**Background**

A plant burns medical waste in sealed cartons. Staff now lift them by hand from roll cages onto the incinerator's feed belt. It wants a dual-arm box loading robot to do this. Several plants have the same layout.

**Goals**

- Move 240 cartons an hour, two shifts a day, up to 16 kg each.
- Empty cages packed three by three and up to four high. Cartons are 410 x 375 mm, 400 or 338 mm high, 3 mm apart, and never stand exactly in place.
- Keep hold of the carton through any stop or power cut.
- Stop both arms and the belt when a person comes near. Staff change cages on foot.
- Let a failed joint drive be exchanged on site.

**Constraints**

- Cages: 1,180 x 1,280 x 2,190 mm on castors, floor at 190 mm, open on one 1,280 mm side. They must not roll while being emptied.
- Conveyor: 1,540 mm wide overall, belt about 710 mm high, turned 6.5° to the cages. From its loading corner, the cage centres lie at (1.75, 0.70) and (0.70, 3.15) m in the cages' axes, the first figure against the belt's travel, the second across it. Both cages open in the direction of travel.
- Hall: 5.2 m clear height, concrete floor. Everything arrives by a goods lift that takes 3.2 m and 750 kg.
- Supply: 230 V, 11.4 kW for the cell; air at 6 bar.
- Arms protected to IP54.
- Tool mount to ISO 9409-1-50-4-M6.
- 20 cells a year, at an installed price near €320,000.
- The maker builds special machines. It has machining, sheet metal, welding and assembly, and buys from foundries, forges, moulders, extruders, printers, electronics firms and component dealers.

## Design

**1. What the cage asks of the wrist**

Cartons stand 3 mm apart, so nothing can grip their sides. I lift them from above. Carton tops lie between 190 + 338 = 528 mm and 190 + 4 × 400 = 1,790 mm. With 313 mm from cup face to wrist centre, the wrist works from 841 to 2,103 mm.

The worst carton is in the far cage's back corner. It lies 1,623 mm from the arm's vertical axis, once that has moved as near as the slide in section 3 allows. The gripper reaches 130 mm ahead of the wrist, which leaves 1,493 mm.

**2. A lift under the arm, not a tall stand**

An upper arm of 845 mm and a forearm of 734 mm reach 1,579 mm to the wrist. On a fixed stand at middle height, 1,472 mm, the corner carton needs √(1,493² + 631²) = 1,621 mm. That fails, and a longer arm loads J2 and J3 more.

So each arm rides a lift. Its shoulder works from 1,223 to 2,823 mm high, and the same carton needs 1,541 mm.

**3. The corner that needs a cross slide**

From the middle of the column the corner needs 1,584 mm even at shoulder height, again out of reach. A slide under the arm works ±160 mm and closes the gap. It has two size 25 rails and a bought 400 W screw module. A thin link pushes the arm plate, so only the rails guide it.

**4. Carrying 265 kg on a cantilever**

Carriage, arm and load are estimated at 170 + 75 + 20 kg, or 2.6 kN. A 32 x 10 ball screw with a braked 1.5 kW servo gives 4 kN lasting. At 230 mm/s it would turn at 1,380 rpm, close to its estimated whirling limit of 1,410 rpm. That is too close for a screw that carries the arm, so the lift's top speed is set at 0.8 × 1,410 = 1,128 rpm, or 188 mm/s, which costs about 3 s a carton.

The overhang gives about 1.7 kN m. Blocks 220 mm apart on two rails take 1,700 / 0.22 / 2 = 3.9 kN each, which size 35 carries easily.

The column is welded from 76.2 mm square tube with a 15.88 mm face plate. Welding warps it, so the rails stand on pads ground afterwards. Loose pads and a spacer, ground to measured gaps, line up the screw.

**5. An arm that can be repaired**

A bought arm is quicker to start with, but its sealed joints go back to their maker. The brief wants drives changed on site, so I build the arm. Each joint is a cartridge that leaves its housing from the output side.

Two shifts mean sizing by lasting torque. Link masses are estimates.

| Joint | Needs | Lasting / peak |
|---|---|---|
| J2 | 20 × 9.81 × 1.7 = 334, plus links about 300: 635 N m | 700 / 1,147 |
| J3 | 168 plus links: about 235 N m | 281 / 484 |
| J4 | about 35 N m | 64 / 107 |
| J5 | 25 N m, cups down | 64 / 107 |

J1 and J6 stand upright at work and carry no weight in torque. Held sideways, a 16 kg carton would ask 16 × 9.81 × 0.513 = 81 N m of J5, so cartons travel with the cups down only.

Three drive sizes serve six joints, all with 160:1 strain wave gears. At J2's 80°/s, 700 N m is 0.98 kW at the joint, which leaves 0.67 kW of the large motor's 1.65 kW for losses. Its brake holds 6 × 160 = 960 N m. The outstretched arm tilts J1 with about as much as J2 carries, and J4 with about 175 N m, so their crossed roller bearings fill the housing: races of 144 and 66 mm. J2 shares J1's drive.

**6. Forty arms a year**

Housings are sand cast in A356. At 40 of each a year, a die of perhaps €30,000 adds €150 a piece over five years, and the price aim rules it out. For the same reason the four small covers are printed, not moulded.

The straight link is drawn 6061 tube, 120.65 x 7.94 mm. At its ring of screw holes 635 N m gives about 10 MPa, so stiffness sets its size.

**7. Holding a carton through a stop**

Ten 58 mm cups hang on five ejectors, two on each. If one pair leaks and the rest draw only 20 kPa, eight cups still hold 8 × 2,642 × 0.02 = 423 N against a weight of 157 N. The suction valve is open without current, so a stop leaves the vacuum on.

**8. Finding the cartons**

A 3D camera with two light bars hangs from a mast, its lens 4.44 m up. The mast bolts together at 2,450 mm, since 4,590 mm won't fit the goods lift.

The near camera hangs over its cage. The far one hangs 0.52 m outside its cage's open side and must see up to 35° off vertical. That keeps the two masts alike, but the view has to be proved; if it fails, the far boom must be longer.

**9. Cages that stay, people who walk in**

A pneumatic hook swings up behind the cage's frame and draws it onto a buffer with 20 N m / 0.11 m, about 180 N. Its valve keeps its place without current.

Sideways that leaves only friction and the castors' brakes. So two rails of 19 mm plate are anchored beside the wheels, 5 mm off them, and open over their last 140 mm to let the cage in. They are set to the plant's own cages before the floor is drilled. Their anchors end 45 mm up, below the scanners' heads, which begin at 99 mm, so the beams still pass under the cage. The rails are yellow, because staff step over them. Their anchors can still trip someone, so sunk ones must replace them before release.

Fences would block the cage changes. Five laser scanners watch the floor instead. They and the stop buttons act on one stop chain for both stations and the belt.

**10. Lines that move**

Power, data and air climb to the carriage in a drag chain. Inside the arm, 48 V and data pass through hollow joints from board to board. The air hose runs outside in a conduit with loops at shoulder, elbow and wrist, because the 12 mm bores at the wrist have no room for an 8 mm hose beside the 5 mm bundle of wires.

**Making**

- Cast housings: one core each, then faced, bored and drilled.
- Motor cartridges: turned from 6061, with stator and bearing seats in one chucking.
- Rotor shafts, cable tubes and torque sensors: 42CrMo4, turned.
- Column, carriage and mast: S235 tube and laser-cut plate, welded.
- Cabinet doors and hatches: flat laser-cut sheet.
- Wheel rails: S235 plate, laser-cut.
- Trims: ABS strip, rolled hot. Gaskets: foam sheet.
- Bought: gears, bearings, motors, brakes, encoders, rails, screws, controllers, scanners, cameras and pneumatics.

**Assembly and service**

1. Build and test the drives on the bench.
2. Weld the frames, grind the rail seats, paint, and anchor.
3. Fit rails, screw and carriage; grind pads and spacer to fit; set the stops; fit the cross slide and the cabinet's units.
4. Build each arm from its base outward, threading the wires on the way.
5. Set the arm on its plate with four M12 screws and two dowels.
6. Add gripper, conduit, mast head, cage lock, wheel rails and floor cables; calibrate.

To change a drive, first hang the arm beyond it from a hoist, since the joint's brake comes out with the drive. Then open the covers near it and unplug the wires, peel off the trim band where there is one, undo the link's radial screws, draw off the link, take off the torque sensor, undo the housing screws under it, and draw the cartridge.

**Check against the brief**

The model that follows still lacks the air receivers and the wheel rails' sunk anchors; no cell may be released until they are in.

- 240 cartons an hour: to be tested. Full lift travel takes 8.5 s each way; with swing and grip about 23 s a carton, so two arms give 313 before waiting.
- Two shifts: joint loads are within lasting torque if the estimated masses hold; wear is to be tested.
- 16 kg: not yet shown. J2 stands at 635 / 700 = 91 % of its lasting torque, but on estimated masses. The links have to be weighed; if they ask more than 700 − 334 = 366 N m, they must be lightened.
- Every carton in reach: met at the worst corner with 38 mm to spare, and with 17 mm if the carton stands 15 mm further back and 17 mm further sideways, as far as bars and wheel rails let it. Clearance from the cage bars is to be tested.
- Finding cartons: to be tested, above all at the far cage.
- Carton held: not yet met. The vacuum stays on in a stop, and eight cups hold 2.7 times the weight at rest, but the sideways jerk of a hard stop has to be tried. So has the holding time in a power cut that also stops the air. For that case each station needs an air receiver behind a non-return valve, to feed the ejectors until staff have the carton down; its size has to be worked out from their air use, and it takes up floor.
- Stop for people: to be tested, with measured stopping distances.
- Drive exchange on site: to be tested. Each drive comes out by itself, but unplugging and rethreading the wires in a standing arm has to be proved.
- Cage held: met sideways, not yet shown lengthwise. The hook holds it against its stop with 180 N. An arm's hardest push, and the pull that a full cage of 70 + 36 × 16 = 646 kg needs, have to be worked out; if either is more, the lock needs a larger cylinder. Sideways its wheels, 1,160 mm over their outer faces, stand between rails 1,170 mm apart, so it can shift (1,170 − 1,160) / 2 = 5 mm either way. Staff have to steer it in between them, and how easily the castors turn round there when it is drawn out has to be tried.
- Belt: met. Setting cartons down there takes the wrist to 710 + 338 + 313 = 1,361 mm, or 1,423 mm with tall ones, within the lift's range. The far arm needs about 1.1 m of its 1,579 mm. They go one arm at a time.
- Hall height: met. An arm straight up on the raised lift reaches 4,715 mm.
- Goods lift: met in length at 2,815 mm. The column with lift and cabinet is estimated at 600 kg; carriage and arm travel separately.
- Supply: met. 2 × (3,450 + 2,000 + 240) = 11.4 kW, and the air parts work at 6 bar.
- IP54: to be tested on the arms. The cabinet doors have no gaskets and don't claim it.
- ISO tool mount: met, with four M6 threads on a 50 mm circle, a 63 mm pilot, a 31.5 mm recess and a 6 mm dowel hole.
- Price at 20 a year: not costed. Sand castings, printed covers, three drive sizes and flat sheet serve it.
- Weak spots: the wrist conduit bends tightly when J6 turns negative, so limits in the controller must keep J6 between 0 and 360° and J5 within ±105°; the model still lets both turn 360° either way. The gripper can also strike the forearm, so the controller must be given its shape, to refuse such moves.

design.py (build123d, millimetres) builds the pieces and their assembly, and ends with product, the parts list, where each made piece names the folder of its shop programs. Part 1 of 6:

FILE: design.py
"""Two-arm carton loading cell: two lift stations, each with a six-axis arm, a suction gripper and a camera mast."""

import functools
import math
from contextlib import contextmanager
from dataclasses import dataclass, replace
from types import SimpleNamespace
from typing import NamedTuple

from build123d import *


# ---------------------------------------------------------------- arm
SHOULDER_HEIGHT, UPPER_ARM, FOREARM, WRIST = 344, 845, 734, 121
ARM_OFFSET, WRIST_OFFSET = 215, 140  # upper arm and forearm neck, beside the plane of J1, J4 and J6
SEAM = 3  # gap between two links, closed by a ring
J1_SEAM, J2_SEAM, J3_SEAM, J4_SEAM, J5_SEAM, J6_SEAM = 225, 119, 83, 200, 67, 60  # mouths of the drive housings
J_RANGE = (360, 125, 160, 360, 360, 360)
J1_ZERO, J6_ZERO = 220, 135  # set where the conduit has as much to give one way as the other
J_SPEED = (100, 80, 100, 180, 180, 180)
PAYLOAD, GRIPPER_KG = 20, 4  # with the cups down, the only way that they carry a carton: it then asks 25 N m of J5
TUBE_D, TUBE_WALL, TUBE_FROM, TUBE_TO, TUBE_SOCKET, TUBE_COLLAR = 120.65, 7.938, 187, 735, 34, 134
FOOT_D, FOOT_H, FOOT_CIRCLE, FOOT_BORE, FOOT_HOLE, FOOT_POCKET, FOOT_WASHER = 260, 18, 234, 186, 14.5, 24.5, 2.5
BASE_SOCKET = (0, 126, 42)
BARREL_END, BARREL_CAP_END = 306, 372
TOOL_D, TOOL_PILOT, TOOL_RECESS, TOOL_CIRCLE = 94, 63, 31.5, 50  # ISO 9409-1-50-4-M6
TOOL_SOCKET_Z, TOOL_SOCKET_ANGLES = 91, (60, 90)
FIT, WIDE_FIT, PRESS, BOND, EDGE = 0.04, 0.12, 0.04, 0.06, 0.4  # on the diameter: pilots, pilots over 80, press seats, bond lines; lead-in chamfer
GEAR_FIT, LIGHT_PRESS, TUBE_BOND = 0.01, 0.02, 0.4  # pilots that centre a gear; seats of thin rings; bond line round the arm tube, which keeps its drawn outside
BALL_BOND, SHIM, LIP = 0.02, 0.15, 0.4  # play of a bonded bearing or encoder ring; friction shims; oversize of rubber in its seat
DOWEL_SLIP = 0.02  # play of a pressed dowel in the hole that slips over it
GASKET, COVER_GASKET, CAP_GAP, CAP_SPACER = 1.5, 5, 1, 5  # spacers or barbs let each cap squeeze its foam by a third

# Skins: each row is an oval across the link, from (y, z) to (y, z), with its half width and its fullness (2 is an ellipse). A row that stands twice is a crease.
SHOULDER_SKIN = ((104, -122, -104, -122, 104, 2), (104, -114, -104, -96, 104, 2), (104, -107, -104, 34, 104, 2), (107, -104, -34, 104, 104, 2), (114, -104, 96, 104, 104, 2), (122, -104, 122, 104, 104, 2))
ELBOW_SKIN = ((-60, -116, 60, -116, 60, 2), (-67, -106, 67, -106, 67, 2), (-67, -98, 67, -98, 67, 2), (-67, -82, 67, -60, 67, 2), (-67, -79, 78, 22, 74, 2.1),
              *[(-70, -76, 57, 64, 77, 2.15)] * 2, (-73, -73, 16, 81, 75, 2.1), (-110, -73, -90, 73, 73, 2), (-138, -73, -138, 73, 73, 2))
ROLL_SKIN = ((86, 73, 86, -73, 73, 2), (62, 73, 50, -73, 73, 2), (57, 73, -4, -73, 73, 2), *[(55.5, 74.5, -44, -52, 70, 2)] * 2,
             (54, 76, -68, -6, 66, 2), (54, 112, -59, 80, 57, 2), (52, 175, -52, 170, 52, 2), (52, 206, -52, 206, 52, 2))
FOREARM_SKIN = ((52, -6, -52, -6, 52, 2), (52, 10, -52, 10, 52, 2), (52, 60, -52, 60, 52, 2), (82, 170, -8, 185, 43, 2.2), (136, 280, 58, 300, 35, 2.3), (168, 360, 94, 370, 32, 2.3), (184, 402, 94, 405, 43, 2), (188, 422, 92, 422, 48, 2), (188, 446, 92, 446, 48, 2), (188, 469, 92, 469, 48, 2))
BEND_SKIN = ((-48, -91, 48, -91, 48, 2), (-48, -76, 48, -74, 48, 2), (-48, -60, 48, -62, 48, 2), (-47, -55, 84, -42, 56, 2.3), (-47, -52, 101, 0, 58, 2.6), (-48, -52, 83, 48, 57, 2.6),
             (-56, -52, 0, 57, 57, 2), (-66, -52, -56, 52, 52, 2), (-79, -52, -79, 52, 52, 2))
HAND_SKIN = ((51, 66, -51, 66, 51, 2), (51, 30, -51, 30, 51, 2), (51, -30, -52, -30, 52, 2), (51, -62, -52, -62, 52, 2), (40, -86, -43, -88, 41, 2.1), (14, -104, -20, -106, 20, 2.2))
BEND_FACETS, HAND_FACETS = (((0, 82, 0), 0),), (((0, 0, -98), 276),)  # flats on the wrist: a point, and the angle of the normal from +y toward +z
COVER_LIP = 0.8  # the rim ends square, not in a feather edge
CAP_WALL, CAST_CAP_WALL, CAP_LEDGE, CAP_SEAT = 2.5, 3.5, 9, 3
SKIRT_T, SKIRT_PLAY, BARB = 1.2, 0.15, (6, 0.45)  # the skirt that locates a cover in its opening, and the width and hold of its four barbs
CATCH, CATCH_Z, CATCH_CUTTER = 1, -3, (14, 4)  # the groove for a barb: its depth, its upper edge, and the cutter's diameter and width
TRIM_T, TRIM_PLAY, TRIM_SINK = 1, 0.3, 0.4  # the flush bands that hide the links' screws, and how deep the heads lie under them


class Cap(NamedTuple):
    """Where a cap parts from its housing: the middle (y, z) of the opening, the angle of its normal from +y toward +z, and its half axes."""
    y: float
    z: float
    angle: float
    wide: float
    long: float
    snaps: bool = False

    @property
    def plane(self):
        return Plane((0, self.y, self.z), x_dir=(1, 0, 0), z_dir=(0, math.cos(math.radians(self.angle)), math.sin(math.radians(self.angle))))

    @property
    def screws(self):
        return [] if self.snaps else [(x * (self.wide + 4.5), y * (self.long + 4.5), 0) for x, y, _ in circle(2, 3, start=90)]

    @property
    def barbs(self):
        """On the wall of the opening, with x outward."""
        spots = circle(2, 4, start=45) if self.snaps else []
        return [Pos(x * self.wide, y * self.long) * Rot(0, 0, math.degrees(math.atan2(y * self.wide, x * self.long))) for x, y, _ in spots]


SHOULDER_CAP, BARREL_CAP = Cap(-40, 40, 135, 68, 75), Cap(BARREL_END - ARM_OFFSET, 0, 0, 72, 72)
ELBOW_CAP, ROLL_CAP = Cap(36, 9, 23, 50, 58, snaps=True), Cap(-30, -12, 203, 45, 50, snaps=True)
BEND_CAP, HAND_CAP = Cap(54, -2, 8, 40, 42, snaps=True), Cap(0, -56, 270, 42, 42, snaps=True)


# ---------------------------------------------------------------- joint drives
@dataclass(frozen=True)
class Drive:
    """One size of joint drive. Its z runs along the output, from the mouth of its housing."""
    size: int  # of the strain wave gear
    ratio: int
    torque: tuple  # N m at the joint: lasting, peak
    skin: float  # housing
    flange: tuple  # front flange: diameter, thickness
    mount: tuple  # its screws into the housing: circle, count, thread, length
    stack: tuple  # screws through bearing and gear: circle, count, thread, length
    hub: tuple  # screws from the sensor, through bearing and flexspline, into the cable tube's flange: circle, count, thread, length
    sensor: tuple  # diameter, inside of the rim, height of the rim, thickness and width of the beams, radius at their roots
    radial: tuple  # screws into the sensor's rim: thread, length, distance from the link's mouth, angles
    dowel: int
    seal: tuple  # shaft, outside, width
    roller: tuple  # crossed roller bearing: race, width
    gear: tuple  # outside, pilot, length, width of the circular spline
    boss: tuple  # of the flexspline: diameter, thickness, bore
    motor: tuple  # outside, air gap, stack, end turns
    watts: int
    case: tuple  # motor cartridge: diameter, and circle and thread of the end shield's screws
    ball: tuple  # rotor bearings: number, bore, outside
    brake: tuple  # diameter, length, screw circle, N m
    tube: tuple  # cable tube: outside, bore, thickness of its flange
    tube_seal: tuple  # in the wave generator: outside, width
    tube_ball: tuple  # in the encoder reader: number, outside
    bore: float  # of the rotor shaft
    board: float
    leads: tuple  # free lengths: motor, brake, encoders, and the torque sensor's at both ends of the tube
    wide: float = 0  # where the bearing fills the housing: thickness of the gear case's flange under it

    front = property(lambda s: SEAM - 1 - s.mount[2])
    shoulder = property(lambda s: s.front - s.flange[1])
    roller_z = property(lambda s: s.shoulder + PILOT)
    gear_z = property(lambda s: s.roller_z - s.roller[1])
    seat_z = property(lambda s: s.gear_z - s.wide if s.wide else s.shoulder)
    heads_z = property(lambda s: s.gear_z - s.stack[2] - 0.5 if s.wide else s.front)
    clamp_z = property(lambda s: s.gear_z - SHIM - s.boss[1])
    wave_z = property(lambda s: s.case_z + s.gear[3])
    case_z = property(lambda s: s.gear_z - s.gear[2])
    room_z = property(lambda s: s.case_z - 5 - BALL_WIDTH)
    stack_z = property(lambda s: s.room_z - 1 - s.motor[3])
    shield_z = property(lambda s: s.stack_z - s.motor[2] - s.motor[3] - 3)
    brake_z = property(lambda s: s.shield_z - SHIELD)
    spring_z = property(lambda s: s.brake_z + SHIELD_LIP)
    rear_ball_z = property(lambda s: s.spring_z + SPRING_GAP)
    encoder_z = property(lambda s: s.brake_z - s.brake[1])
    board_z = property(lambda s: s.encoder_z - 13)
    web_z = property(lambda s: SEAM + s.sensor[3])
    rim_z = property(lambda s: SEAM + s.sensor[2])
    cup = property(lambda s: round(s.size * 2.54, 1))
    ball_seat = property(lambda s: s.ball[1] + 0.01)  # k5
    ball_bore = property(lambda s: s.ball[2] + BALL_BOND)
    waves = property(lambda s: s.ball[2] // 10 + 1)
    rotor_seat = property(lambda s: s.ball[1] + 3)
    tube_seat = property(lambda s: s.tube[0] + 0.01)  # k5
    nose = property(lambda s: s.boss[2] - GEAR_FIT)
    spigot = property(lambda s: s.sensor[0] - FIT)  # at its largest: it is turned, and slips into an H7 or H8 socket


EIGHT_EVEN = [22.5 + 45 * k for k in range(8)]
EIGHT_OF_TEN = [angle for angle in range(18, 360, 36) if angle % 90]  # no screw in the crook of the shoulder, where no key reaches
TWELVE = [22.5 * k for k in range(16) if k % 4]  # three between each two beams
PILOT, GEAR_PILOT, BALL_WIDTH, TUBE_BALL_WIDTH, SHIELD, READER, CODE_RING, BOARD_T, LEAD_SLOT = 1.5, 3, 7, 4, 7, 7, 2, 1.6, 9
BALL_WALL, RACEWAY, RACE_PLAY = 1.9, (3, 0.8), 0.05  # inside a rotor bearing
SHIELD_LIP, SPRING_GAP, SPRING_FREE, SPRING_WIRE = 1.6, 1.4, 2.4, (1.8, 0.4)  # behind the floating rotor bearing: shoulder, and the wave spring's heights and flat wire
SIZE_45 = Drive(45, 160, (700, 1147), skin=208, flange=(192, 10), mount=(175, 12, 8, 65), stack=(140, 16, 8, 55), hub=(54, 8, 12, 75), sensor=(188, 156, 20, 15, 22, 8), radial=(8, 25, 12.5, EIGHT_OF_TEN), dowel=6,
                seal=(75, 100, 8), roller=(144, 24), gear=(155, 124, 50, 19), boss=(72, 5, 36), motor=(130, 92, 28, 5), watts=1650, case=(150, 140, 5), ball=(6808, 40, 52), brake=(78, 17, 68, 6),
                tube=(25, 22, 14), tube_seal=(32, 4), tube_ball=(6705, 32), bore=28, board=98, leads=(122, 60, 50, 95, 42), wide=16)  # the loaded arm tilts J1 with 620 N m
SIZE_32 = Drive(32, 160, (281, 484), skin=146, flange=(134, 8), mount=(123, 12, 5, 20), stack=(100, 16, 5, 75), hub=(40, 8, 8, 60), sensor=(130, 106, 18, 12, 15, 6), radial=(6, 20, 11.5, TWELVE), dowel=4,
                seal=(55, 72, 6), roller=(70, 20), gear=(110, 88, 38, 14), boss=(52, 4, 26), motor=(96, 66, 22, 5), watts=700, case=(110, 103, 3), ball=(6806, 30, 42), brake=(72, 17, 62, 2.5),
                tube=(20, 17, 12), tube_seal=(26, 4), tube_ball=(6704, 27), bore=24, board=98, leads=(115, 60, 55, 65, 42))
SIZE_20 = Drive(20, 160, (64, 107), skin=104, flange=(92, 6), mount=(82, 8, 4, 16), stack=(62, 16, 3, 50), hub=(24, 8, 5, 45), sensor=(84, 68, 17, 10, 12, 4), radial=(5, 16, 10.5, TWELVE), dowel=3,
                seal=(35, 45, 4), roller=(44, 14), gear=(70, 55, 26, 8), boss=(32, 3, 16), motor=(54, 37, 16, 4), watts=280, case=(68, 61, 3), ball=(6804, 20, 32), brake=(50, 12, 42, 1),
                tube=(15, 12, 9), tube_seal=(21, 3), tube_ball=(6702, 21), bore=16, board=68, leads=(85, 55, 45, 42, 33))
ROLL = replace(SIZE_20, mount=(82, 12, 4, 40), stack=(62, 16, 3, 30), roller=(66, 14), wide=9.5)  # the forearm tilts J4 with 175 N m
DRIVES = (SIZE_45, SIZE_45, SIZE_32, ROLL, SIZE_20, SIZE_20)
BOARD_HOLE, BOARD_NOTCH, BOARD_NOTCHES = {98: 22, 68: 12}, 10, (60, 180, 300)  # the bus plugs pass the hole
PEG_HOLES = {98: [(-20.7, y) for y in (-10.9, 10.9)], 68: []}  # of the large motor header
BUNDLE = {45: 7, 32: 5, 20: 5}  # bores that grip the bus
FOIL, GAUGE_W = 0.3, 4

# ---------------------------------------------------------------- gripper
GRIP_OFFSET, GRIP_Z, GRIP_HEIGHT, GRIP_PLATE, GRIP_T = 130, 100, 192, (280, 190), 9.53
ADAPTER_X, ADAPTER_W, ADAPTER_T = (-80, 100), 64, 12.7
CHEEK_T, CHEEK_DEPTH, CHEEK_TAIL, CHEEK_LEG, CHEEK_SCREWS = 9.53, 52, (-32, 18), (92, 132), (-8, 40, 88)
PLUG_SHANK, PLUG_L, PLUG_OUT = 12, 10, 4
CUP_D, CUP_H, CUP_PITCH = 58, 44, (70, 66)
CUPS = [(i * CUP_PITCH[0], j * CUP_PITCH[1]) for j in (-1, 1) for i in (-1.5, -0.5, 0.5, 1.5)] + [(i * CUP_PITCH[0], 0) for i in (-1.5, 1.5)]
AIR_BASE_H, VALVE_BASE, VALVE_BASE_X, VALVE, VALVE_PITCH = 22, (48, 86), -68, (20, 62, 20), 23  # from the middle of the cup plate
EJECTOR_BASE, EJECTOR_BASE_X, EJECTOR, EJECTOR_PITCH, EJECTORS, EJECTOR_PORT = (70, 102), 45, (62, 14, 32), 16.5, 5, 22
SILENCER, VACUUM_SWITCH = (12, 18), (22, 30, 20)
CONDUIT_D, TUBE_STRAPS, STAND_OFFS, EYE_PIN = 24.5, (270, 625), (16, 70), (12, 10)  # the eye on the neck stands off furthest
TUBE_STRAP_ANGLE, FOREARM_STRAP, NECK_STRAP, NECK_D = -90, Pos(0, 0, 31) * Rot(0, 0, 102), Pos(0, 106, 310) * Rot(-20, 0, 90), 78
WRIST_LOOP = 1160  # long enough for two turns of J5 and of J6; it is led round the gripper, beside the cups
HOLDER, HOLDER_AT, HOLDER_EYE = (20, 40), Pos(-60, 0) * Rot(0, 0, -45), Pos(0, 0, 42) * Rot(0, 70, 0)  # the conduit's end, from the tool face
BAND, CLIP_FOOT, CLIP_L = (9, 1.2), 24, 26

# ---------------------------------------------------------------- column and cabinet
COLUMN_W, COLUMN_D, COLUMN_H, ROOF_ANGLE, ROOF_RADIUS = 640, 535, 2815, 30, 2.5
POST, POST_WALL, PLATE, FACE_T, PANEL, SHEET = 76.2, 3.2, 19.05, 15.88, 3.04, 1.9
POST_X, INNER_W, SIDE_W = (COLUMN_W - POST) / 2, COLUMN_W - 2 * POST, COLUMN_D - FACE_T - 2 * POST
SIDE_Y, SLOPE = FACE_T + POST + SIDE_W / 2, math.tan(math.radians(ROOF_ANGLE))
SILL_Z, LINTEL_Z, PANEL_INSET, RAFTER_WALL = 2045, 2470, 7, 4.76
FLOOR_PLATE, FLOOR_PLATE_Y = (740, 1100), 250
SLOT_W, SLOT_FROM, SLOT_TO, SLOT_COVER = 165, 470, 2550, (125, 9.53)
HATCH_W, HATCH_LAP, UPPER_HATCH, LOWER_HATCH = 350, 20, (1770, 2035), (760, 1705)
DOOR_W, REAR_DOORS = 474, ((110, 1280), (1292, 2462))
GLANDS = [(x, 65, 0) for x in (-70, -125, 222)]  # mast cable, mains, air
MAST_GLAND, MAINS_GLAND = (25, 14.5), (20, 12.5)  # thread and bore
REAR_PORTS, FRONT_PORTS = [(x, 65, 0) for x in (-180, 70, 140)], [(205, z, FACE_T) for z in (65, 115)]  # scanner, other station, conveyor; scanner, limit switches
WALL_BOX, WALL_BOX_HOLES, WALL_BOX_Z, KNOB = (170, 250, 80), (140, 220), 600, 48  # main switch on the right, air valve on the left
SCANNER, SCANNERS = (110, 110, 135), ((-345, -140, -90), (326, 645, 90))  # at opposite corners, so that each sees what the column hides from the other
VENT, VENT_Y, VENT_Z = (170, 200), 340, 1270
UNIT_HOLES, UNIT_Z = (130, 340), 2340  # servo drive and safety controller, behind the upper panels

# ---------------------------------------------------------------- lift and cross slide
RAIL_X, RAIL_FROM, RAIL_TO = 270, 540, 2590
CARRIAGE_W, CARRIAGE_FROM, CARRIAGE_TO, BLOCK_Z = 660, -160, 180, (-100, 120)  # from the top of the platform
PLATFORM_W, PLATFORM_END, GUSSET_X, GUSSET, GUSSET_T = 610, 780, 200, (115, 22), 15.88
SKIM, GRIND = 1, 0.5  # milled and ground off seats
SCREW_Y, LOWER_SHELF, UPPER_SHELF = 105, 520, 2380
SHELF_BAR, SHELF_W, SHELF_PAD_X, SHELF_SCREWS = (165.1, 76.2, 15.875), 260, 108, (-34, -60)
SHELF_HOLES = [(x, z) for x in (-SHELF_PAD_X, SHELF_PAD_X) for z in SHELF_SCREWS]
SHELF = tuple(size - SKIM for size in SHELF_BAR)
SHELF_PAD = (38, 6.35, 5.5)  # under each end of a shelf: width, thickness as cut and as ground
SHELF_FOOT = FACE_T + SHELF_PAD[2]
LANTERN, LANTERN_FLANGE, LANTERN_FLOOR = (126, 165), (165, 16), 12  # diameters and heights
FIXED_Z, MOTOR_Z = UPPER_SHELF + LANTERN_FLOOR, UPPER_SHELF + LANTERN[1]
SUPPORT, MOTOR_FLANGE, NUT = (63, 80), (110, 145), (50, 65)  # pilot and screw circle
NUT_BRACKET, NUT_WINDOW, NUT_Z, NUT_SPACER = (160, 60), (134, 18), -110, 2.5
STOP, STOP_EAR, STOP_SCREW, ABSORBER_X, ABSORBER_OUT, ABSORBER_STROKE = (130, 95, 100), (50, 30), (47, 150), 195, 45, 15
STOP_DOWEL, STOP_DOWELS = (10, 30), [(42, y) for y in (15, 85)]  # they take an overrun's 7.3 kN a block in shear, and the screws only its tilt
OVERRUN = 10  # lift and slide work this far inside their ranges, which end where the limit switches trip and the absorbers' tips touch
SWITCH_RAIL, LIMIT_SWITCH, LIMIT_SLOT, LIMIT_Z = (62, 3), (30, 330, 12), (130, 7), 750
ARM_OUT, SHIFT, BEAM, BEAM_Y, SLIDE_L = 520, 160, (50.8, 57.15), 150, 600
ARM_PLATE, SLIDE_BLOCK_X, STRIKER, SLIDE_STOP, SLIDE_STOP_Y, SLIDE_STOP_Z = (300, 440, 18.5), 70, (38.1, 31.75, 80), (25.4, 47.625, 62), 202, 42
LINK_T, LINK_X, LINK_FOOT, LINK_PAD = 6.35, (-30, 128), (50, 34), (36, 56, 12.7)  # from the actuator to the arm plate
CHAIN, CHAIN_INSIDE, CHAIN_X, CHAIN_R, CHAIN_TOP, CHAIN_BOTTOM = (76, 50), 63, -378, 75, 1460, 700  # its eight cables and the hose are 57 wide side by side


class Guide(NamedTuple):
    """A size of profile rail with its block."""
    size: int
    rail: tuple  # width, height, length
    pitch: float
    thread: int
    block: tuple  # width, length, height over the rail's foot
    holes: float
    pad: tuple  # flat bar under the rail: width, thickness, height as ground


GUIDE_35 = Guide(35, (34, 29, RAIL_TO - RAIL_FROM), 80, 8, (70, 112, 55), 50, (57.15, 7.938, 7.5))
GUIDE_25 = Guide(25, (23, 22, SLIDE_L), 60, 6, (48, 84, 36), 35, (38.1, 12.7, 12.3))
CARRIAGE_Y, SLIDE_H = -GUIDE_35.pad[2] - GUIDE_35.block[2], BEAM[1] + GUIDE_25.pad[2] + GUIDE_25.block[2]
CARRIAGE_FRONT = CARRIAGE_Y + GRIND - PLATE
CHAIN_Y = CARRIAGE_FRONT + CHAIN[1] / 2

# ---------------------------------------------------------------- mast
MAST_W, MAST_D, MAST_JOINT, MAST_H, MAST_RUNG, MAST_RUNGS = 620, 203.2, 2450, 4590, (152.4, 101.6), (1140, 3490, 4500)
MAST_X, MAST_FOOT, MAST_FLANGE = (MAST_W - POST) / 2, (740, 520), (780, 290)
PAD, PAD_FROM, BOOM_PLATE_H, BOOM_X, BOOM_L, BOOM_Z = (57.15, 15.875), 3640, 190, 180, 780, 4535
PAD_L, BOOM_END = MAST_H - PAD_FROM - 5, -PAD[1] - FACE_T - BOOM_L
BAR, BAR_L, BAR_WALL = 38.1, 870, 6.35
BAR_Y, BAR_Z = BOOM_END - POST - BAR / 2, BOOM_Z - POST / 2
LAMP, LAMP_Y, HANGER_X, HANGER_W, HANGER_DROP, HANGER_TOP, HANGER_RADIUS = (890, 48, 30), (-760, -1160), 200, 40, 52, 45, 4
CAMERA, PANEL_BOX, PANEL_AT = (280, 70, 60), (150, 340, 450), (580, 138, 1215)
PANEL_DOOR, PANEL_DOOR_PLAY, PANEL_GASKET, HINGE_Z, HINGE, LEAF_T, LEAF_HOLES = 24, 2.9, 10, (70, 380), (12, 70), 4, 40
TERMINAL, TERMINAL_CUTOUT, TERMINAL_Z, BUTTON_Z, BUTTON_THREAD = (280, 210, 12), (250, 180, 40), 290, 110, 22  # in the door
MAST_HUB, MAST_HUB_AT, CAMERA_GLAND = (190, 110, 60), (-50, 300), (25, 13)  # in the box
PENDANT, PENDANT_GRIP, HOLSTER, HOLSTER_AT, HOLSTER_RADIUS = (130, 290, 48), 104, (90, 325, 30), (85, 175), 2.5  # width, height and thickness; the holster's width, back and lip
TOWER_D, TOWER_STALK, TOWER_BASE, TOWER_LENS = 58, 245, 60, 65


# ---------------------------------------------------------------- layout
class Station(NamedTuple):
    name: str
    column: tuple
    mast: tuple
    heading: float
    lift: float  # top of the platform
    shift: float
    angles: tuple  # J1 to J6, from the arm standing straight up
    swivels: tuple  # how the hose elbow and the four eyes of the conduit are turned
    floor_cable: float  # from the cabinet to the mast


STATIONS = (Station("near", (0, 0), (1025, 385), 0, 1380, -160, (-36.5, 70.5, 44.5, 0, 65, 42), (-135, 30, -5, -30, 80), 860),
            Station("far", (-1620, 1167), (-2120, 1920), 90, 1415, -95, (-186, -13.5, -65, 0, -101.5, 349), (-10, 25, 30, 5, 25), 580))
CARTON, LOW_CARTON = (410, 375, 400), 338
CAGE, CAGE_FLOOR, CAGE_RAILS, CAGES = (1180, 1280, 2190), 190, (560, 955, 1350, 1750), ((950, -667), (-105, 1780))
CONVEYOR, CONVEYOR_AT, CONVEYOR_ANGLE = (3400, 1540), (-800, -1365), 6.5
GUIDE_TUBE, GUIDE_L, GUIDE_H, GUIDE_R, GUIDE_AT, GUIDE_FOOT = 50.8, 820, 215, 105, (-15, -415), (90, 170, PLATE)  # from the lock's hook
CAGE_FRAME, LOCK_AT, LOCK_Z, LOCK_SWING = (40, 45), (-660, -133), 55, 30  # the lock's place is from the middle of its cage
LOCK_T, LOCK_HOOK_T, LOCK_BASE, LOCK_TAB, LOCK_ANCHORS = 9.53, 12.7, ((-83, -27), (58, 290)), (-140, 195), ((32, 45), (-105, 262))
LOCK_CYLINDER, LOCK_CYLINDER_Y, LOCK_HOLES, LOCK_SHAFT, LOCK_FLATS = (80, 95), 97, 56, 20, 16
CAGE_STOP_Y, CAGE_STOP_H, BUFFER = 220, (95, 130, 185), (25, 12)
WHEEL_RAIL, WHEEL_LEAD_IN, WHEEL_RAIL_Y = (-550, 700, 70), (140, 40), 585  # from and to, and width; length and depth of the open end; from the middle of the cage, 5 outside its wheels
LOCK_VALVE, LOCK_VALVE_AT, HOSE_GLAND, HOSE_GLAND_AT = (110, 34, 32), (110, -230), (20, 10.5), (110, 115, FACE_T)  # on the column's floor plate
BELT_SCANNER, SCANNER_FOOT = (-720, -1450, -90), (300, 130, PLATE)  # watches the side of the conveyor that the stations can't see
DUCT, DUCTS = (500, 80, 18), {"link": (-560, 680, 180, 3), "conveyor": (-480, 590, 205, 1), "scanner": (-230, -400, 253, 2)}  # start, heading, lengths

# ================================================================ features that many pieces share
UP, DOWN, FRONT, BACK, LEFT, RIGHT = (0, 0, 1), (0, 0, -1), (0, -1, 0), (0, 1, 0), (-1, 0, 0), (1, 0, 0)
ON_Z = (Align.CENTER, Align.CENTER, Align.MIN)
UNDER_Z = (Align.CENTER, Align.CENTER, Align.MAX)
PITCH = {3: 0.5, 4: 0.7, 5: 0.8, 6: 1, 8: 1.25, 10: 1.5, 12: 1.75, 16: 2, 20: 1.5, 22: 1.5, 25: 1.5}  # from M20, the fine threads of absorbers, sockets, buttons and glands
CLEARANCE = {3: 3.4, 4: 4.5, 5: 5.5, 6: 6.6, 8: 9, 10: 11, 12: 13.5, 16: 18}
HEAD = {3: 5.5, 4: 7, 5: 8.5, 6: 10, 8: 13, 10: 16, 12: 18}
KEY = {3: 2.5, 4: 3, 5: 4, 6: 5, 8: 6, 10: 8, 12: 10}


class Bore(NamedTuple):
    """A drilled hole, with its thread, countersink or reamed size."""
    at: Vector
    along: Vector
    d: float
    depth: float
    through: bool = True
    tap: float = 0
    ream: float = 0
    sized: float = 0  # length of the thread or of the reamed part
    sink: float = 0


def circle(d, count, z=0, start=0):
    return [polar(d / 2, start + k * 360 / count, z) for k in range(count)]


def polar(r, angle, z=0):
    return r * math.cos(math.radians(angle)), r * math.sin(math.radians(angle)), z


def corners(w, h, z=0, x=0, y=0):
    return [(x + i * w / 2, y + j * h / 2, z) for i in (-1, 1) for j in (-1, 1)]


def plain(points, d, depth, along=DOWN, sink=0):
    return [Bore(Vector(p), Vector(along), d, depth, sink=sink) for p in points]


def clear(points, m, depth, along=DOWN, sunk=False, deeper=0):
    return plain(points, CLEARANCE[m], depth, along, round(2.24 * m + 2 * deeper, 2) * sunk)


def tapped(points, m, length, along=DOWN, through=False):
    return [Bore(Vector(p), Vector(along), round(m - PITCH[m] + 0.001, 1), length + (0 if through else 2 * PITCH[m]), through, tap=m, sized=length) for p in points]


def reamed(points, d, length, along=DOWN, through=False):
    return [Bore(Vector(p), Vector(along), round(d - 0.2, 1), length + (0 if through else 1), through, ream=d, sized=length) for p in points]


def radial(kind, d, z, angles=EIGHT_EVEN, **sizes):
    """A ring of holes that point to the z axis."""
    return [b for angle in angles for b in kind([polar(d / 2, angle, z)], along=polar(-1, angle), **sizes)]


def point(place, p=(0, 0, 0)):
    return (place * Pos(*p)).position


def way(place, v=UP):
    return point(place, v) - place.position


def moved(place, bores):
    return [b._replace(at=point(place, b.at), along=way(place, b.along)) for b in bores]


def facing(at, normal):
    return Plane(at, z_dir=normal).location


def round_body(points):
    return Solid.revolve(Face(Wire.make_polygon([(r, 0, z) for r, z in points])), 360, Axis.Z)


def drill(bores):
    """Cuts these holes in the piece that is being built."""
    cutters = []
    for b in bores:
        r, wide = b.d / 2, (b.tap or b.ream or b.d) / 2
        mouth = [(0, -1), (b.sink / 2 + 1, -1), (wide, b.sink / 2 - wide)] if b.sink else [(0, -0.2), (wide, -0.2)]
        tip = [(wide, b.depth), (0, b.depth)] if b.through else [(wide, b.sized), (r, b.sized), (r, b.depth), (0, b.depth + 0.6 * r)]
        cutters.append(facing(b.at, b.along) * round_body(mouth + tip))
    if cutters:
        add(cutters, mode=Mode.SUBTRACT)


def stepped(start, outside, inside=(), edge=EDGE):
    """Half section of a turned piece from z = start: steps of (diameter, z at which it ends), with the outer corners chamfered."""
    def side(steps):
        return [p for (d, z), before in zip(steps, [start] + [z for _, z in steps]) for p in ((d / 2, before), (d / 2, z))]
    ring = [Vector(p) for p in side(outside) + side(inside or [(0, outside[-1][1])])[::-1]]
    sense, points = math.copysign(1, outside[-1][1] - start), []
    for a, b, c in zip(ring[-1:] + ring, ring, ring[1:] + ring[:1]):
        size = min(edge, 0.45 * (a - b).length, 0.45 * (c - b).length)
        if b.X > 0 and size > 0.1 and (b - a).cross(c - b).Z * sense > 0:
            points += [b + (a - b).normalized() * size, b + (c - b).normalized() * size]
        else:
            points.append(b)
    return [(round(p.X, 4), round(p.Y, 4)) for p in points]


def half_section(points):
    with BuildSketch(Plane.XZ) as sketch:
        with BuildLine():
            Polyline(*points, close=True)
        make_face()
    return sketch.sketch


def turned(points, bores=()):
    with BuildPart() as piece:
        revolve(half_section(points), Axis.Z)
        drill(bores)
    return piece.part


def ring(outside, inside, start, end, bores=()):
    return turned(stepped(start, [(outside, end)], [(inside, end)]), bores)


def flat_plate(w, h, t, bores=(), corner=5):
    with BuildPart() as piece:
        with BuildSketch():
            RectangleRounded(w, h, corner)
        extrude(amount=t)
        drill(bores)
    return piece.part


class Tube(NamedTuple):
    """A sawn length of rectangular tube along z; the ends may be bevelled about x."""
    w: float
    h: float
    wall: float
    length: float
    start: float = 0
    end: float = 0


def box_tube(t, bores=()):
    with BuildPart() as piece:
        with BuildSketch(Plane.XY.offset(-t.h)):
            RectangleRounded(t.w, t.h, 2 * t.wall)
            RectangleRounded(t.w - 2 * t.wall, t.h - 2 * t.wall, t.wall, mode=Mode.SUBTRACT)
        extrude(amount=t.length + 2 * t.h)
        split(bisect_by=Plane(Rot(t.start, 0, 0)), keep=Keep.TOP)
        split(bisect_by=Plane(Pos(0, 0, t.length) * Rot(t.end, 0, 0)), keep=Keep.BOTTOM)
        drill(bores)
    return piece.part


def tube_plug(t):
    """Its ribs, 1 oversize, are drawn pressed flat"""
    with BuildPart() as plug:
        with BuildSketch():
            RectangleRounded(t.w, t.h, 2 * t.wall)
        extrude(amount=3)
        with BuildSketch():
            RectangleRounded(t.w - 2 * t.wall + PRESS, t.h - 2 * t.wall + PRESS, t.wall)
            offset(amount=-2, mode=Mode.SUBTRACT)
        extrude(amount=-12)
    return plug.part


def oval(y0, z0, y1, z1, half, n, wall, slant=1):
    """The nine weighted control points of one section of a skin, made smaller by a wall, which a mitre cuts at a slant."""
    a, b = Vector(0, y0, z0), Vector(0, y1, z1)
    long, wide = (a - b).normalized() * ((a - b).length / 2 - slant * wall), Vector(half - wall, 0, 0)
    full = (0.5 ** (1 / n) - 0.5) / (1 - 0.5 ** (1 / n))
    square = [(1, 0), (1, 1), (0, 1), (-1, 1), (-1, 0), (-1, -1), (0, -1), (1, -1), (1, 0)]
    return [(*(((a + b) / 2 + long * i + wide * j) * w), w) for i, j in square for w in [full if i and j else 1]]


@functools.cache
def lofted(rows, wall=0):
    """A loft along the rows that never bulges beyond them, smooth but for its creases; with a wall, the room inside it."""
    net = [oval(*row, wall, 1.2 if rows.count(row) > 1 else 1) for row in rows]
    knot = lambda row, other: other if other in (net[0], net[-1]) or net.count(other) > 1 else [[(u + v) / 2 for u, v in zip(p, q)] for p, q in zip(row, other)]
    bands = [(knot(row, before), row, knot(row, after)) for before, row, after in zip(net, net[1:], net[2:]) if net.count(row) == 1]
    poles = lambda row, k: [Vector(*p[:3]) / p[3] for p in row[k:k + 3]]
    weights = lambda row, k: [p[3] for p in row[k:k + 3]]
    sides = [Face.make_bezier_surface([poles(r, k) for r in band], [weights(r, k) for r in band]) for band in bands for k in (0, 2, 4, 6)]
    ends = [Face(Wire([Edge.make_bezier(*poles(r, k), weights=weights(r, k)) for k in (0, 2, 4, 6)])) for r in (net[0], net[-1])]
    return Solid(Shell(sides + ends)).fix()


def faceted(body, facets, wall):
    for (_, y, z), angle in facets:
        body = body.split(Cap(y, z, angle, 0, 0).plane.offset(-wall), Keep.BOTTOM)
    return body


# ================================================================ standard parts
def make_cap_screw(m, length):
    with BuildPart() as screw:
        Cylinder(HEAD[m] / 2, m, align=ON_Z)
        Cylinder(m / 2, length, align=UNDER_Z)
        with BuildSketch(Plane.XY.offset(m)):
            RegularPolygon(KEY[m] / 2, 6, major_radius=False)
        extrude(amount=-0.55 * m, mode=Mode.SUBTRACT)
    return screw.part


def make_hex_screw(m, length):
    """ISO 4017: threaded up to its head."""
    with BuildPart() as screw:
        with BuildSketch():
            RegularPolygon(HEAD[m] / 2, 6, major_radius=False)
        extrude(amount=0.625 * m)
        Cylinder(m / 2, length, align=UNDER_Z)
    return screw.part


def make_sunk_screw(m, length):
    with BuildPart() as screw:
        revolve(half_section([(0, 0), (1.12 * m, 0), (m / 2, -0.62 * m), (m / 2, -length), (0, -length)]), Axis.Z)
        with BuildSketch():
            RegularPolygon(0.31 * m, 6, major_radius=False)
        extrude(amount=-0.44 * m, mode=Mode.SUBTRACT)
    return screw.part


def make_button_screw(m, length):
    with BuildPart() as screw:
        revolve(half_section([(0, 0.55 * m), (0.4 * m, 0.55 * m), (0.95 * m, 0.1 * m), (0.95 * m, 0), (m / 2, 0), (m / 2, -length), (0, -length)]), Axis.Z)
        with BuildSketch(Plane.XY.offset(0.55 * m)):
            RegularPolygon(0.31 * m, 6, major_radius=False)
        extrude(amount=-0.33 * m, mode=Mode.SUBTRACT)
    return screw.part


def make_dowel(d, length):
    return turned(stepped(0, [(d, length)], edge=d / 10))


def make_diamond_pin(d, length):
    """Its upper half bears along y only, so that a second fit on its x axis may lie a little off."""
    with BuildPart() as pin:
        add(make_dowel(d + LIGHT_PRESS, length))
        with BuildSketch(mode=Mode.PRIVATE) as head:
            Circle((d - DOWEL_SLIP) / 2)
            Polygon((0.42 * d, 0), (0, 0.72 * d), (-0.42 * d, 0), (0, -0.72 * d), align=None, mode=Mode.INTERSECT)
        with BuildSketch(Plane.XY.offset(length / 2)):
            Circle(d)
            add(head.sketch, mode=Mode.SUBTRACT)
        extrude(amount=length, mode=Mode.SUBTRACT)
    return pin.part


def hexagon_nut(m, across, height):
    with BuildPart() as nut:
        with BuildSketch():
            RegularPolygon(across / 2, 6, major_radius=False)
            Circle(m / 2, mode=Mode.SUBTRACT)
        extrude(amount=height)
    return nut.part


ANCHOR_H, ANCHOR_WASHER, LOCK_WASHER, LUG = 45, 3, 0.7, 1


def make_floor_anchor():
    return turned(stepped(0, [(16, ANCHOR_H)], edge=0))  # without the 100 that stand in the concrete


def make_anchor_washer():
    return ring(30, 17, 0, ANCHOR_WASHER)


def make_foot_washer():
    return ring(24, 13, 0, FOOT_WASHER)


def make_earth_stud():
    return turned(stepped(-12, [(6, 13)]))


def make_earth_lock_washer():
    return turned(stepped(0, [(11, LOCK_WASHER)], [(6.4, LOCK_WASHER)], edge=0))


def make_earth_nut():
    return hexagon_nut(6, 10, 5.2)


def make_anchor_nut():
    return hexagon_nut(16, 24, 14.8)


def make_absorber_nut():
    return hexagon_nut(20, 30, 10)


def make_stop_nut():
    return hexagon_nut(12, 18, 10.8)


def make_gland_nut(m):
    return hexagon_nut(m, 1.2 * m, 5)


CLINCH_HOLE = 5.4


def make_clinch_nut():
    return turned(stepped(-0.9, [(CLINCH_HOLE, 0), (7.9, 2)], [(4, 2)], edge=0))


# ================================================================ joint drives: the three sizes share these shapes
def slip(d):
    """The pilot that slips into a bore of this size."""
    return d - (WIDE_FIT if d > 80 else FIT)


def stack_points(s, z):
    return circle(s.stack[0], s.stack[1], z, 180 / s.stack[1])


def hub_points(s, z):
    return circle(s.hub[0], s.hub[1], z, 180 / s.hub[1])


def mount_points(s, z):
    return circle(s.mount[0], s.mount[1], z)


def shield_points(s, z):
    return circle(s.case[1], 3, z, 90)


def brake_points(s, z):
    return circle(s.brake[2], 3, z, 30)


def board_points(d, z=0):
    return circle(d - 9, 3, z)


def dowel_point(s, z):
    return (s.sensor[0] + s.sensor[1]) / 4, 0, z


def spigot_bores(s, top):
    """Screw holes round a spigot that ends at z = top, and the dowel that clocks the next link."""
    outside, inside, height = s.sensor[:3]
    return radial(tapped, outside, top - height + s.radial[2], s.radial[3], m=s.radial[0], length=(outside - inside) / 2 + 2, through=True) + reamed([dowel_point(s, top)], s.dowel, s.dowel + 1)


def torque_sensor_section(s):
    return stepped(s.roller_z - PILOT, [(s.seal[0], SEAM), (s.spigot, s.rim_z)], [(s.tube[1], s.web_z), (s.sensor[1], s.rim_z)])


def torque_sensor_bores(s):
    return clear(hub_points(s, s.web_z), s.hub[2], s.web_z - s.roller_z + PILOT) + spigot_bores(s, s.rim_z)


def sensor_windows(s):
    with BuildSketch() as windows:
        Circle(s.sensor[1] / 2 - 1)
        Circle(s.seal[0] / 2 + 2, mode=Mode.SUBTRACT)
        Rectangle(s.sensor[0], s.sensor[4], mode=Mode.SUBTRACT)
        Rectangle(s.sensor[4], s.sensor[0], mode=Mode.SUBTRACT)
        fillet(windows.vertices(), s.sensor[5])
    return windows.sketch


def make_torque_sensor(s):
    """The output flange: four gauged beams join its hub to the rim that carries the next link."""
    with BuildPart() as sensor:
        revolve(half_section(torque_sensor_section(s)), Axis.Z)
        root = sensor.edges().filter_by(GeomType.CIRCLE).filter_by_position(Axis.Z, SEAM, SEAM).sort_by(SortBy.RADIUS)[0]
        fillet(root, s.sensor[5])  # the beams run into the hub with the same radius below as on their flanks
        extrude(sensor_windows(s), amount=s.rim_z, mode=Mode.SUBTRACT)
        drill(torque_sensor_bores(s))
    return sensor.part


def make_gauge_bridge(s):
    """A foil with its amplifier, and a gauge on both flanks of all four beams. They lie at half height, where tilt and thrust strain nothing, and the bridge cancels side loads."""
    hub, beam = s.seal[0] / 2 + 2, s.sensor[4] + 2 * BALL_BOND
    root = hub + s.sensor[5]
    with BuildPart() as bridge:
        with BuildSketch(Plane.XY.offset(s.web_z)):
            Circle(hub)
            Rectangle(2 * root, GAUGE_W)
            Rectangle(GAUGE_W, 2 * root)
            Rectangle(-gauge_place(Location(), s).position.X, GAUGE_W, align=(Align.MAX, Align.CENTER))
            Circle(hub - 2.5, mode=Mode.SUBTRACT)
        extrude(amount=FOIL)
        for out, mode in ((FOIL, Mode.ADD), (0, Mode.SUBTRACT)):
            with Locations((0, 0, s.web_z + out)), PolarLocations(root, 4):
                Box(GAUGE_W, beam + 2 * out, s.sensor[3] / 2 + 2 + out, align=UNDER_Z, mode=mode)
        with Locations(gauge_place(Location(), s)):
            Box(10, 7, 2.5, align=ON_Z)
    return bridge.part


def front_flange_section(s):
    end, seat = (s.roller_z, s.front - s.seal[2]) if s.wide else (s.shoulder, s.roller_z)
    return stepped(s.front, [(slip(s.flange[0]), end)], [(s.seal[1], seat), (s.gear[0], end)])


def front_flange_bores(s):
    return clear(mount_points(s, s.front), s.mount[2], s.flange[1]) + ([] if s.wide else clear(stack_points(s, s.front), s.stack[2], s.flange[1]))


def make_front_flange(s):
    return turned(front_flange_section(s), front_flange_bores(s))


def lip_seal(shaft, seat, mouth, back):
    """Its mouth looks toward the grease. The lip is drawn as the shaft stretches it, without its spring"""
    r, out, sense = shaft / 2, (seat + LIP) / 2, math.copysign(1, back - mouth)
    t = min(1.5, 0.3 * (out - r))
    return turned([(r, mouth), (r + 0.7 * t, mouth), (r + 1.3 * t, back - sense * t), (out - t, back - sense * t), (out - t, mouth), (out, mouth), (out, back), (r + t / 2, back), (r, mouth + sense)])


def make_shaft_seal(s):
    return lip_seal(*s.seal[:2], s.front - s.seal[2], s.front)


def make_tube_seal(s):
    """Keeps the gear's grease out of the hollow rotor shaft, and so off brake and encoders."""
    return lip_seal(s.tube_seat, s.tube_seal[0], s.wave_z + 1 + s.tube_seal[1], s.wave_z + 1)


def case_pilot(s):
    """The gear case's bore for the bearing's pilot; that of a wide bearing lies round the heads of the gear's screws."""
    return s.gear[0] + 5 if s.wide else s.gear[1]


def make_roller_outer_ring(s):
    outside, inside, screws, m = (slip(s.flange[0]), s.gear[0], mount_points, s.mount[2]) if s.wide else (s.gear[0] - FIT, s.cup + 2, stack_points, s.stack[2])
    end = s.gear_z - GEAR_PILOT
    section = stepped(s.roller_z, [(outside, s.gear_z), (case_pilot(s) - GEAR_FIT, end)], [(s.roller[0] + 0.1, s.gear_z), (inside, end)])
    return turned(section, clear(screws(s, s.roller_z), m, s.roller[1]))


def make_roller_inner_ring(s):
    inside = [(s.seal[0] + GEAR_FIT, s.roller_z - PILOT - SHIM), (s.nose - LIGHT_PRESS, s.gear_z)]
    return turned(stepped(s.roller_z, [(s.roller[0], s.gear_z)], inside), clear(hub_points(s, s.roller_z), s.hub[2], s.roller[1]))


def make_friction_shim(s):
    """One on each face of the inner ring: with a friction of 0.4 the hub screws hold 2.9 to 4 times the gear's peak torque."""
    return ring(s.boss[0] - 1, s.boss[2] + 0.2, 0, SHIM, clear(hub_points(s, SHIM), s.hub[2], SHIM))


def gear_case_section(s):
    """Under a wide bearing it has a flange, and the housing's screws pass through both."""
    flange, recess = ([(slip(s.flange[0]), s.seat_z)], [(case_pilot(s), s.heads_z)]) if s.wide else ([], [])
    return stepped(s.gear_z, flange + [(s.gear[0], s.wave_z)], recess + [(s.gear[1], s.wave_z)])


def gear_case_bores(s):
    top = min(s.heads_z, s.gear_z)
    return clear(stack_points(s, top), s.stack[2], top - s.wave_z) + (clear(mount_points(s, s.gear_z), s.mount[2], s.wide) if s.wide else [])


def make_gear_case(s):
    return turned(gear_case_section(s), gear_case_bores(s))


def make_circular_spline(s):
    pilot, end = s.gear[1] - GEAR_FIT, s.case_z - GEAR_PILOT
    section = stepped(s.wave_z + GEAR_PILOT, [(pilot, s.wave_z), (s.gear[0], s.case_z), (pilot, end)], [(s.cup + 0.1, end)])
    return turned(section, clear(stack_points(s, s.wave_z), s.stack[2], s.gear[3]))


def make_flexspline(s):
    top, (boss, _, bore), cup = s.gear_z - SHIM, [d / 2 for d in s.boss], s.cup / 2
    section = [(bore, top), (boss, top), (boss, top - 1), (cup, top - 1), (cup, s.case_z), (cup - 1, s.case_z), (cup - 1, top - 2), (boss, top - 2), (boss, s.clamp_z), (bore, s.clamp_z)]
    return turned(section, clear(hub_points(s, top), s.hub[2], s.boss[1]))


def make_wave_generator(s):
    """Its hub holds the front rotor bearing against the shaft's shoulder, so that this bearing takes the gear's thrust both ways."""
    seal, end = s.tube_seal[0], s.wave_z + 1 + s.tube_seal[1]
    outside = [(s.rotor_seat, s.case_z), (s.cup - 2.1, s.wave_z), (s.ball[1] + 8, end)]
    return turned(stepped(s.room_z + BALL_WIDTH, outside, [(s.ball[1] - 1 - LIGHT_PRESS, s.wave_z + 0.2), (s.bore, s.wave_z + 1), (seal, end)]))


def motor_cartridge_section(s):
    outside = [(s.gear[0], s.case_z - 2 * s.stack[2] - 6)] * (s.gear[0] > s.case[0]) + [(s.case[0], s.shield_z)]
    inside = [(s.gear[1], s.case_z - GEAR_PILOT - 0.5), (s.ball[2] - 3, s.room_z + BALL_WIDTH), (s.ball_bore, s.room_z), (s.motor[0] - 2, s.stack_z), (s.motor[0], s.shield_z)]
    return stepped(s.case_z, outside, inside)


def motor_cartridge_bores(s):
    return tapped(stack_points(s, s.case_z), s.stack[2], 1.5 * s.stack[2] + 4.5) + tapped(shield_points(s, s.shield_z), s.case[2], 11, UP)


def make_motor_cartridge(s):
    return turned(motor_cartridge_section(s), motor_cartridge_bores(s))


def make_stator(s):
    d, gap, stack, turns = s.motor
    end = s.stack_z - stack
    return turned(stepped(s.stack_z + turns, [(d - 4, s.stack_z), (d - BOND, end), (d - 4, end - turns)], [(gap + 0.5, end - turns)]))


def make_rotor(s):
    return ring(s.motor[1] - 0.5, s.rotor_seat + BOND, s.stack_z, s.stack_z - s.motor[2])


def rotor_shaft_section(s):
    seat, rear, end = s.ball_seat, s.rear_ball_z + BALL_WIDTH, s.encoder_z + 0.5 - CODE_RING
    outside = [(s.ball[1] - 1, s.room_z + BALL_WIDTH - 0.2), (seat, s.room_z), (s.rotor_seat, s.room_z - 2), (s.rotor_seat + 4, s.stack_z), (s.rotor_seat, rear), (seat, s.brake_z - 1), (s.ball[1] - 1, end)]
    return stepped(s.wave_z, outside, [(s.bore, end)], edge=0.3)


def make_rotor_shaft(s):
    return turned(rotor_shaft_section(s))


def raceway(r, play=0):
    """The groove by which the balls hold one ring on the other, drawn with straight flanks"""
    (wide, deep), middle = RACEWAY, BALL_WIDTH / 2
    return [(r - sunk, middle + side * (wide / 2 - play)) for sunk, side in ((0, 1), (deep, 1), (deep, -1), (0, -1))]


def make_ball_inner_ring(s):
    bore, land = s.ball[1] / 2, s.ball[1] / 2 + BALL_WALL
    return turned([(bore, 0), (bore, BALL_WIDTH), (land, BALL_WIDTH), *raceway(land), (land, 0)])

def outer_ring(bore, outside, width, wall, balls=()):
    """With its balls and seals, which stand back from the faces."""
    race, lip, out = bore / 2 + wall + RACE_PLAY, outside / 2 - wall, outside / 2
    return turned([(race, 0.4), (lip, 0.4), (lip, 0), (out - 0.3, 0), (out, 0.3), (out, width - 0.3), (out - 0.3, width), (lip, width), (lip, width - 0.4), (race, width - 0.4), *balls])


def make_ball_outer_ring(s):
    return outer_ring(*s.ball[1:], BALL_WIDTH, BALL_WALL, raceway(s.ball[1] / 2 + BALL_WALL + RACE_PLAY, RACE_PLAY))


def make_wave_spring(s):
    """One open turn of flat wire, which preloads both rotor bearings with 60 to 90 N. Its crests are drawn 0.2 into the end shield."""
    (wide, t), count, sunk = SPRING_WIRE, 8 * s.waves, 0.2
    r, rise = (s.ball[2] - wide) / 2 - 0.1, SPRING_GAP + sunk - t
    with BuildPart() as spring:
        for k in range(count):
            angle, z = 360 * k / count, t / 2 - sunk + rise * (1 + math.sin(k * math.pi / 4)) / 2
            with BuildSketch(Plane(polar(r, angle, z), x_dir=polar(1, angle), z_dir=polar(1, angle + 90))):
                Rectangle(wide, t)
        loft()
    return spring.part


def make_tube_inner_ring(s):
    return turned(stepped(0, [(s.tube[0] + 1.8, TUBE_BALL_WIDTH)], [(s.tube[0], TUBE_BALL_WIDTH)], edge=0.2))


def make_tube_outer_ring(s):
    return outer_ring(s.tube[0], s.tube_ball[1], TUBE_BALL_WIDTH, 0.9)


def end_shield_section(s):
    return stepped(s.shield_z + 2, [(slip(s.motor[0]), s.shield_z), (s.case[0], s.brake_z)], [(s.ball_bore, s.spring_z), (s.ball[2] - 3, s.brake_z)])


def end_shield_bores(s):
    return clear(shield_points(s, s.brake_z), s.case[2], SHIELD, UP) + tapped(brake_points(s, s.brake_z) + board_points(s.board, s.brake_z), 3, SHIELD + 2, UP, through=True)


def lead_radius(s):
    return s.motor[0] / 2 - 3.5


def lead_slot(s):
    with BuildSketch() as slot:
        with Locations((-lead_radius(s) - 15, 0)):
            SlotCenterToCenter(30, LEAD_SLOT)
    return slot.sketch


def make_end_shield(s):
    with BuildPart() as shield:
        revolve(half_section(end_shield_section(s)), Axis.Z)
        extrude(lead_slot(s), amount=s.brake_z, mode=Mode.SUBTRACT)
        drill(end_shield_bores(s))
    return shield.part


def make_brake_magnet(s):
    """Its pilot centres it in the end shield, and its recess the reader."""
    inside = [(s.ball[1] + 5, s.brake_z - 2), (s.brake[2] - 6, s.brake_z - 4.2), (s.ball[1] + 5, s.encoder_z + 2), (s.ball[1] + 16, s.encoder_z)]
    section = stepped(s.brake_z + PILOT, [(s.ball[2] - 3 - FIT, s.brake_z), (s.brake[0], s.encoder_z)], inside)
    return turned(section, clear(brake_points(s, s.brake_z), 3, s.brake[1]))


def make_brake_disc(s):
    hub = s.ball[1] + 4
    return turned(stepped(s.brake_z - 1, [(hub, s.brake_z - 2.1), (s.brake[2] - 7, s.brake_z - 4.1), (hub, s.encoder_z + 0.5)], [(s.ball[1] - 1 - LIGHT_PRESS, s.encoder_z + 0.5)]))


def make_encoder_reader(s):
    """Reads the rotor's ring on its front and the output's ring on its back, where a ball bearing centres the cable tube."""
    end = s.encoder_z - READER
    inside = [(s.ball[1] + 13, s.encoder_z - CODE_RING), (s.tube_ball[1] - 2, end + TUBE_BALL_WIDTH), (s.tube_ball[1] + BALL_BOND, end)]
    section = stepped(s.encoder_z + PILOT, [(s.ball[1] + 16 - FIT, s.encoder_z), (s.brake[0], end)], inside)
    return turned(section, clear(brake_points(s, s.encoder_z), 3, READER))


def make_rotor_encoder_ring(s):
    return ring(s.ball[1] + 11, s.ball[1] - 1 + BALL_BOND, s.encoder_z + 0.5, s.encoder_z + 0.5 - CODE_RING)


def make_output_encoder_ring(s):
    shoulder = s.encoder_z - READER - 0.5
    return ring(s.ball[1] + 11, s.tube[0] - 1 + BALL_BOND, shoulder, shoulder - CODE_RING)


def cable_tube_section(s):
    shoulder = s.encoder_z - READER - 0.5
    outside = [(s.nose, s.clamp_z), (s.boss[0] - 1, s.clamp_z - s.tube[2]), (s.tube_seat, shoulder), (s.tube[0] - 1, shoulder - CODE_RING)]
    return stepped(s.roller_z - PILOT - 0.5, outside, [(s.tube[1], shoulder - CODE_RING)], edge=0.3)


def cable_tube_bores(s):
    return tapped(hub_points(s, s.clamp_z), s.hub[2], s.tube[2], through=True)


def make_cable_tube(s):
    """Its flange clamps the flexspline, its nose centres that in the output bearing, and its tail carries the output's encoder ring."""
    return turned(cable_tube_section(s), cable_tube_bores(s))


def make_standoff(length):
    with BuildPart() as standoff:
        with BuildSketch():
            RegularPolygon(2.5, 6, major_radius=False)
        extrude(amount=length)
        Cylinder(1.5, 6, align=UNDER_Z)
        drill(tapped([(0, 0, length)], 3, 8))
    return standoff.part


def make_drive_board(d):
    with BuildPart() as board:
        with BuildSketch():
            Circle(d / 2)
            Circle(BOARD_HOLE[d] / 2, mode=Mode.SUBTRACT)
            with Locations(*[polar(d / 2 - 1, a) for a in BOARD_NOTCHES]):
                Circle(BOARD_NOTCH / 2, mode=Mode.SUBTRACT)
            with Locations(*board_points(d)):
                Circle(1.6, mode=Mode.SUBTRACT)
        extrude(amount=BOARD_T)
        drill(plain(PEG_HOLES[d], 3, BOARD_T, UP))
    return board.part


def make_board_grommet(s):
    hole = BOARD_HOLE[s.board]
    return turned(stepped(-1.5, [(hole + 2, 0), (hole + LIP, BOARD_T), (hole + 2, BOARD_T + 1.5)], [(BUNDLE[s.size], BOARD_T + 1.5)]))


def make_cable_bush(s):
    return turned(stepped(s.web_z + 1.5, [(s.tube[1] + 3, s.web_z), (s.tube[1] + 2 * LIP, s.web_z - 5)], [(BUNDLE[s.size], s.web_z - 5)]))


def make_seam_seal(s):
    """It sits in the mouth of the housing, round the screw heads, and its lip wipes the next link. The lip is drawn as fitted, 0.5 lower than it is free"""
    return turned(stepped(SEAM, [(s.flange[0], SEAM - 0.5), (s.skin - 1, 0), (s.flange[0] + LIP, s.front + 0.2)], [(s.flange[0] - 2.2, s.front + 0.2)], edge=0.3))


# ================================================================ arm castings
class Mouth(NamedTuple):
    """A machined opening of a casting. Its z points outward; steps are (diameter, depth), and its holes are in its own coordinates."""
    place: Location
    outside: float
    steps: tuple
    bores: list
    trim: tuple = ()  # from and to which depth a band covers its screws


def toward(at, normal):
    return Plane(at, x_dir=(1, 0, 0), z_dir=normal).location


def drive_seat(s, at, normal):
    thread = s.mount[3] - (s.front - s.seat_z) + 1.5
    steps = ((s.flange[0], -s.seat_z), (s.gear[0] + 2, -s.seat_z + thread + s.mount[2]))
    return Mouth(toward(at, normal), s.skin, steps, tapped(mount_points(s, s.seat_z), s.mount[2], thread))


def socket_bores(s, outside, deeper=0):
    d, _, height = s.sensor[:3]
    return radial(clear, outside, -s.radial[2], s.radial[3], m=s.radial[0], depth=(outside - d) / 2 + 1, sunk=True, deeper=deeper) + reamed([dowel_point(s, -height)], s.dowel, s.dowel + 1.5)


def socket(s, at, normal, outside=None, trimmed=True):
    (d, inside, height), outside = s.sensor[:3], outside or s.skin
    trim = (0, math.ceil(s.radial[2] + 1.12 * s.radial[0] + TRIM_PLAY)) * trimmed
    return Mouth(toward(at, normal), outside, ((d, height), (inside, height + s.dowel + 6)), socket_bores(s, outside - 2 * TRIM_T * trimmed, TRIM_SINK * trimmed), trim)


def tube_socket(at, normal, trimmed=True):
    steps, middle = ((TUBE_D + TUBE_BOND, TUBE_SOCKET), (106, TUBE_SOCKET + 6)), TUBE_SOCKET / 2
    bores = radial(clear, TUBE_COLLAR - 2 * TRIM_T * trimmed, -middle, m=6, depth=8, sunk=True, deeper=TRIM_SINK * trimmed)
    return Mouth(toward(at, normal), TUBE_COLLAR, steps, bores, (middle - 8, middle + 8) * trimmed)


NECK, NECK_RELIEF = 85, 0.3  # from the wrist centre back to the end of the forearm, which bears with its spigot's face alone
NECK_LEDGE = 26  # the forearm's wall is thick from its spigot's face to well behind the shoulder
FOREARM_L = FOREARM - NECK - J4_SEAM - SEAM
FOOT_POINTS, FOOT_DOWELS = circle(FOOT_CIRCLE, 4, start=45), circle(FOOT_CIRCLE, 2)
FOOT_DOWEL, FOOT_DOWEL_DEPTH, FOOT_SLOT = 8, 11, 11  # one dowel stands in a hole, the other in a slot that points at it
BASE_MOUTHS = (drive_seat(SIZE_45, (0, 0, J1_SEAM), UP), Mouth(toward((0, 0, 0), DOWN), FOOT_D, ((FOOT_BORE, 10),), plain(FOOT_POINTS, FOOT_HOLE, FOOT_H + 1) + reamed(FOOT_DOWELS[:1], FOOT_DOWEL, FOOT_DOWEL_DEPTH)))
SHOULDER_MOUTHS = (socket(SIZE_45, (0, 0, J1_SEAM + SEAM - SHOULDER_HEIGHT), DOWN, trimmed=False), socket(SIZE_45, (0, J2_SEAM - SEAM, 0), BACK, trimmed=False))
BARREL_MOUTHS = (drive_seat(SIZE_45, (0, J2_SEAM - ARM_OFFSET, 0), FRONT), tube_socket((0, 0, TUBE_FROM), UP, trimmed=False))
ELBOW_MOUTHS = (drive_seat(SIZE_32, (0, J3_SEAM - ARM_OFFSET, 0), FRONT), tube_socket((0, 0, TUBE_TO - UPPER_ARM), DOWN))
ROLL_MOUTHS = (drive_seat(ROLL, (0, 0, J4_SEAM), UP), socket(SIZE_32, (0, J3_SEAM - SEAM, 0), BACK))
FOREARM_MOUTHS = (socket(SIZE_20, (0, 0, 0), DOWN), Mouth(toward((0, WRIST_OFFSET, FOREARM_L + SIZE_20.sensor[2]), UP), 96, ((SIZE_20.sensor[1], NECK_LEDGE),), spigot_bores(SIZE_20, 0)))
BEND_MOUTHS = (drive_seat(SIZE_20, (0, J5_SEAM - WRIST_OFFSET, 0), FRONT), socket(SIZE_20, (0, 0, -NECK), DOWN, 96))
HAND_MOUTHS = (drive_seat(SIZE_20, (0, 0, J6_SEAM), UP), socket(SIZE_20, (0, J5_SEAM - SEAM, 0), BACK))
BASE_SOCKET_BORES = tapped([BASE_SOCKET], 20, 30, FRONT, through=True)
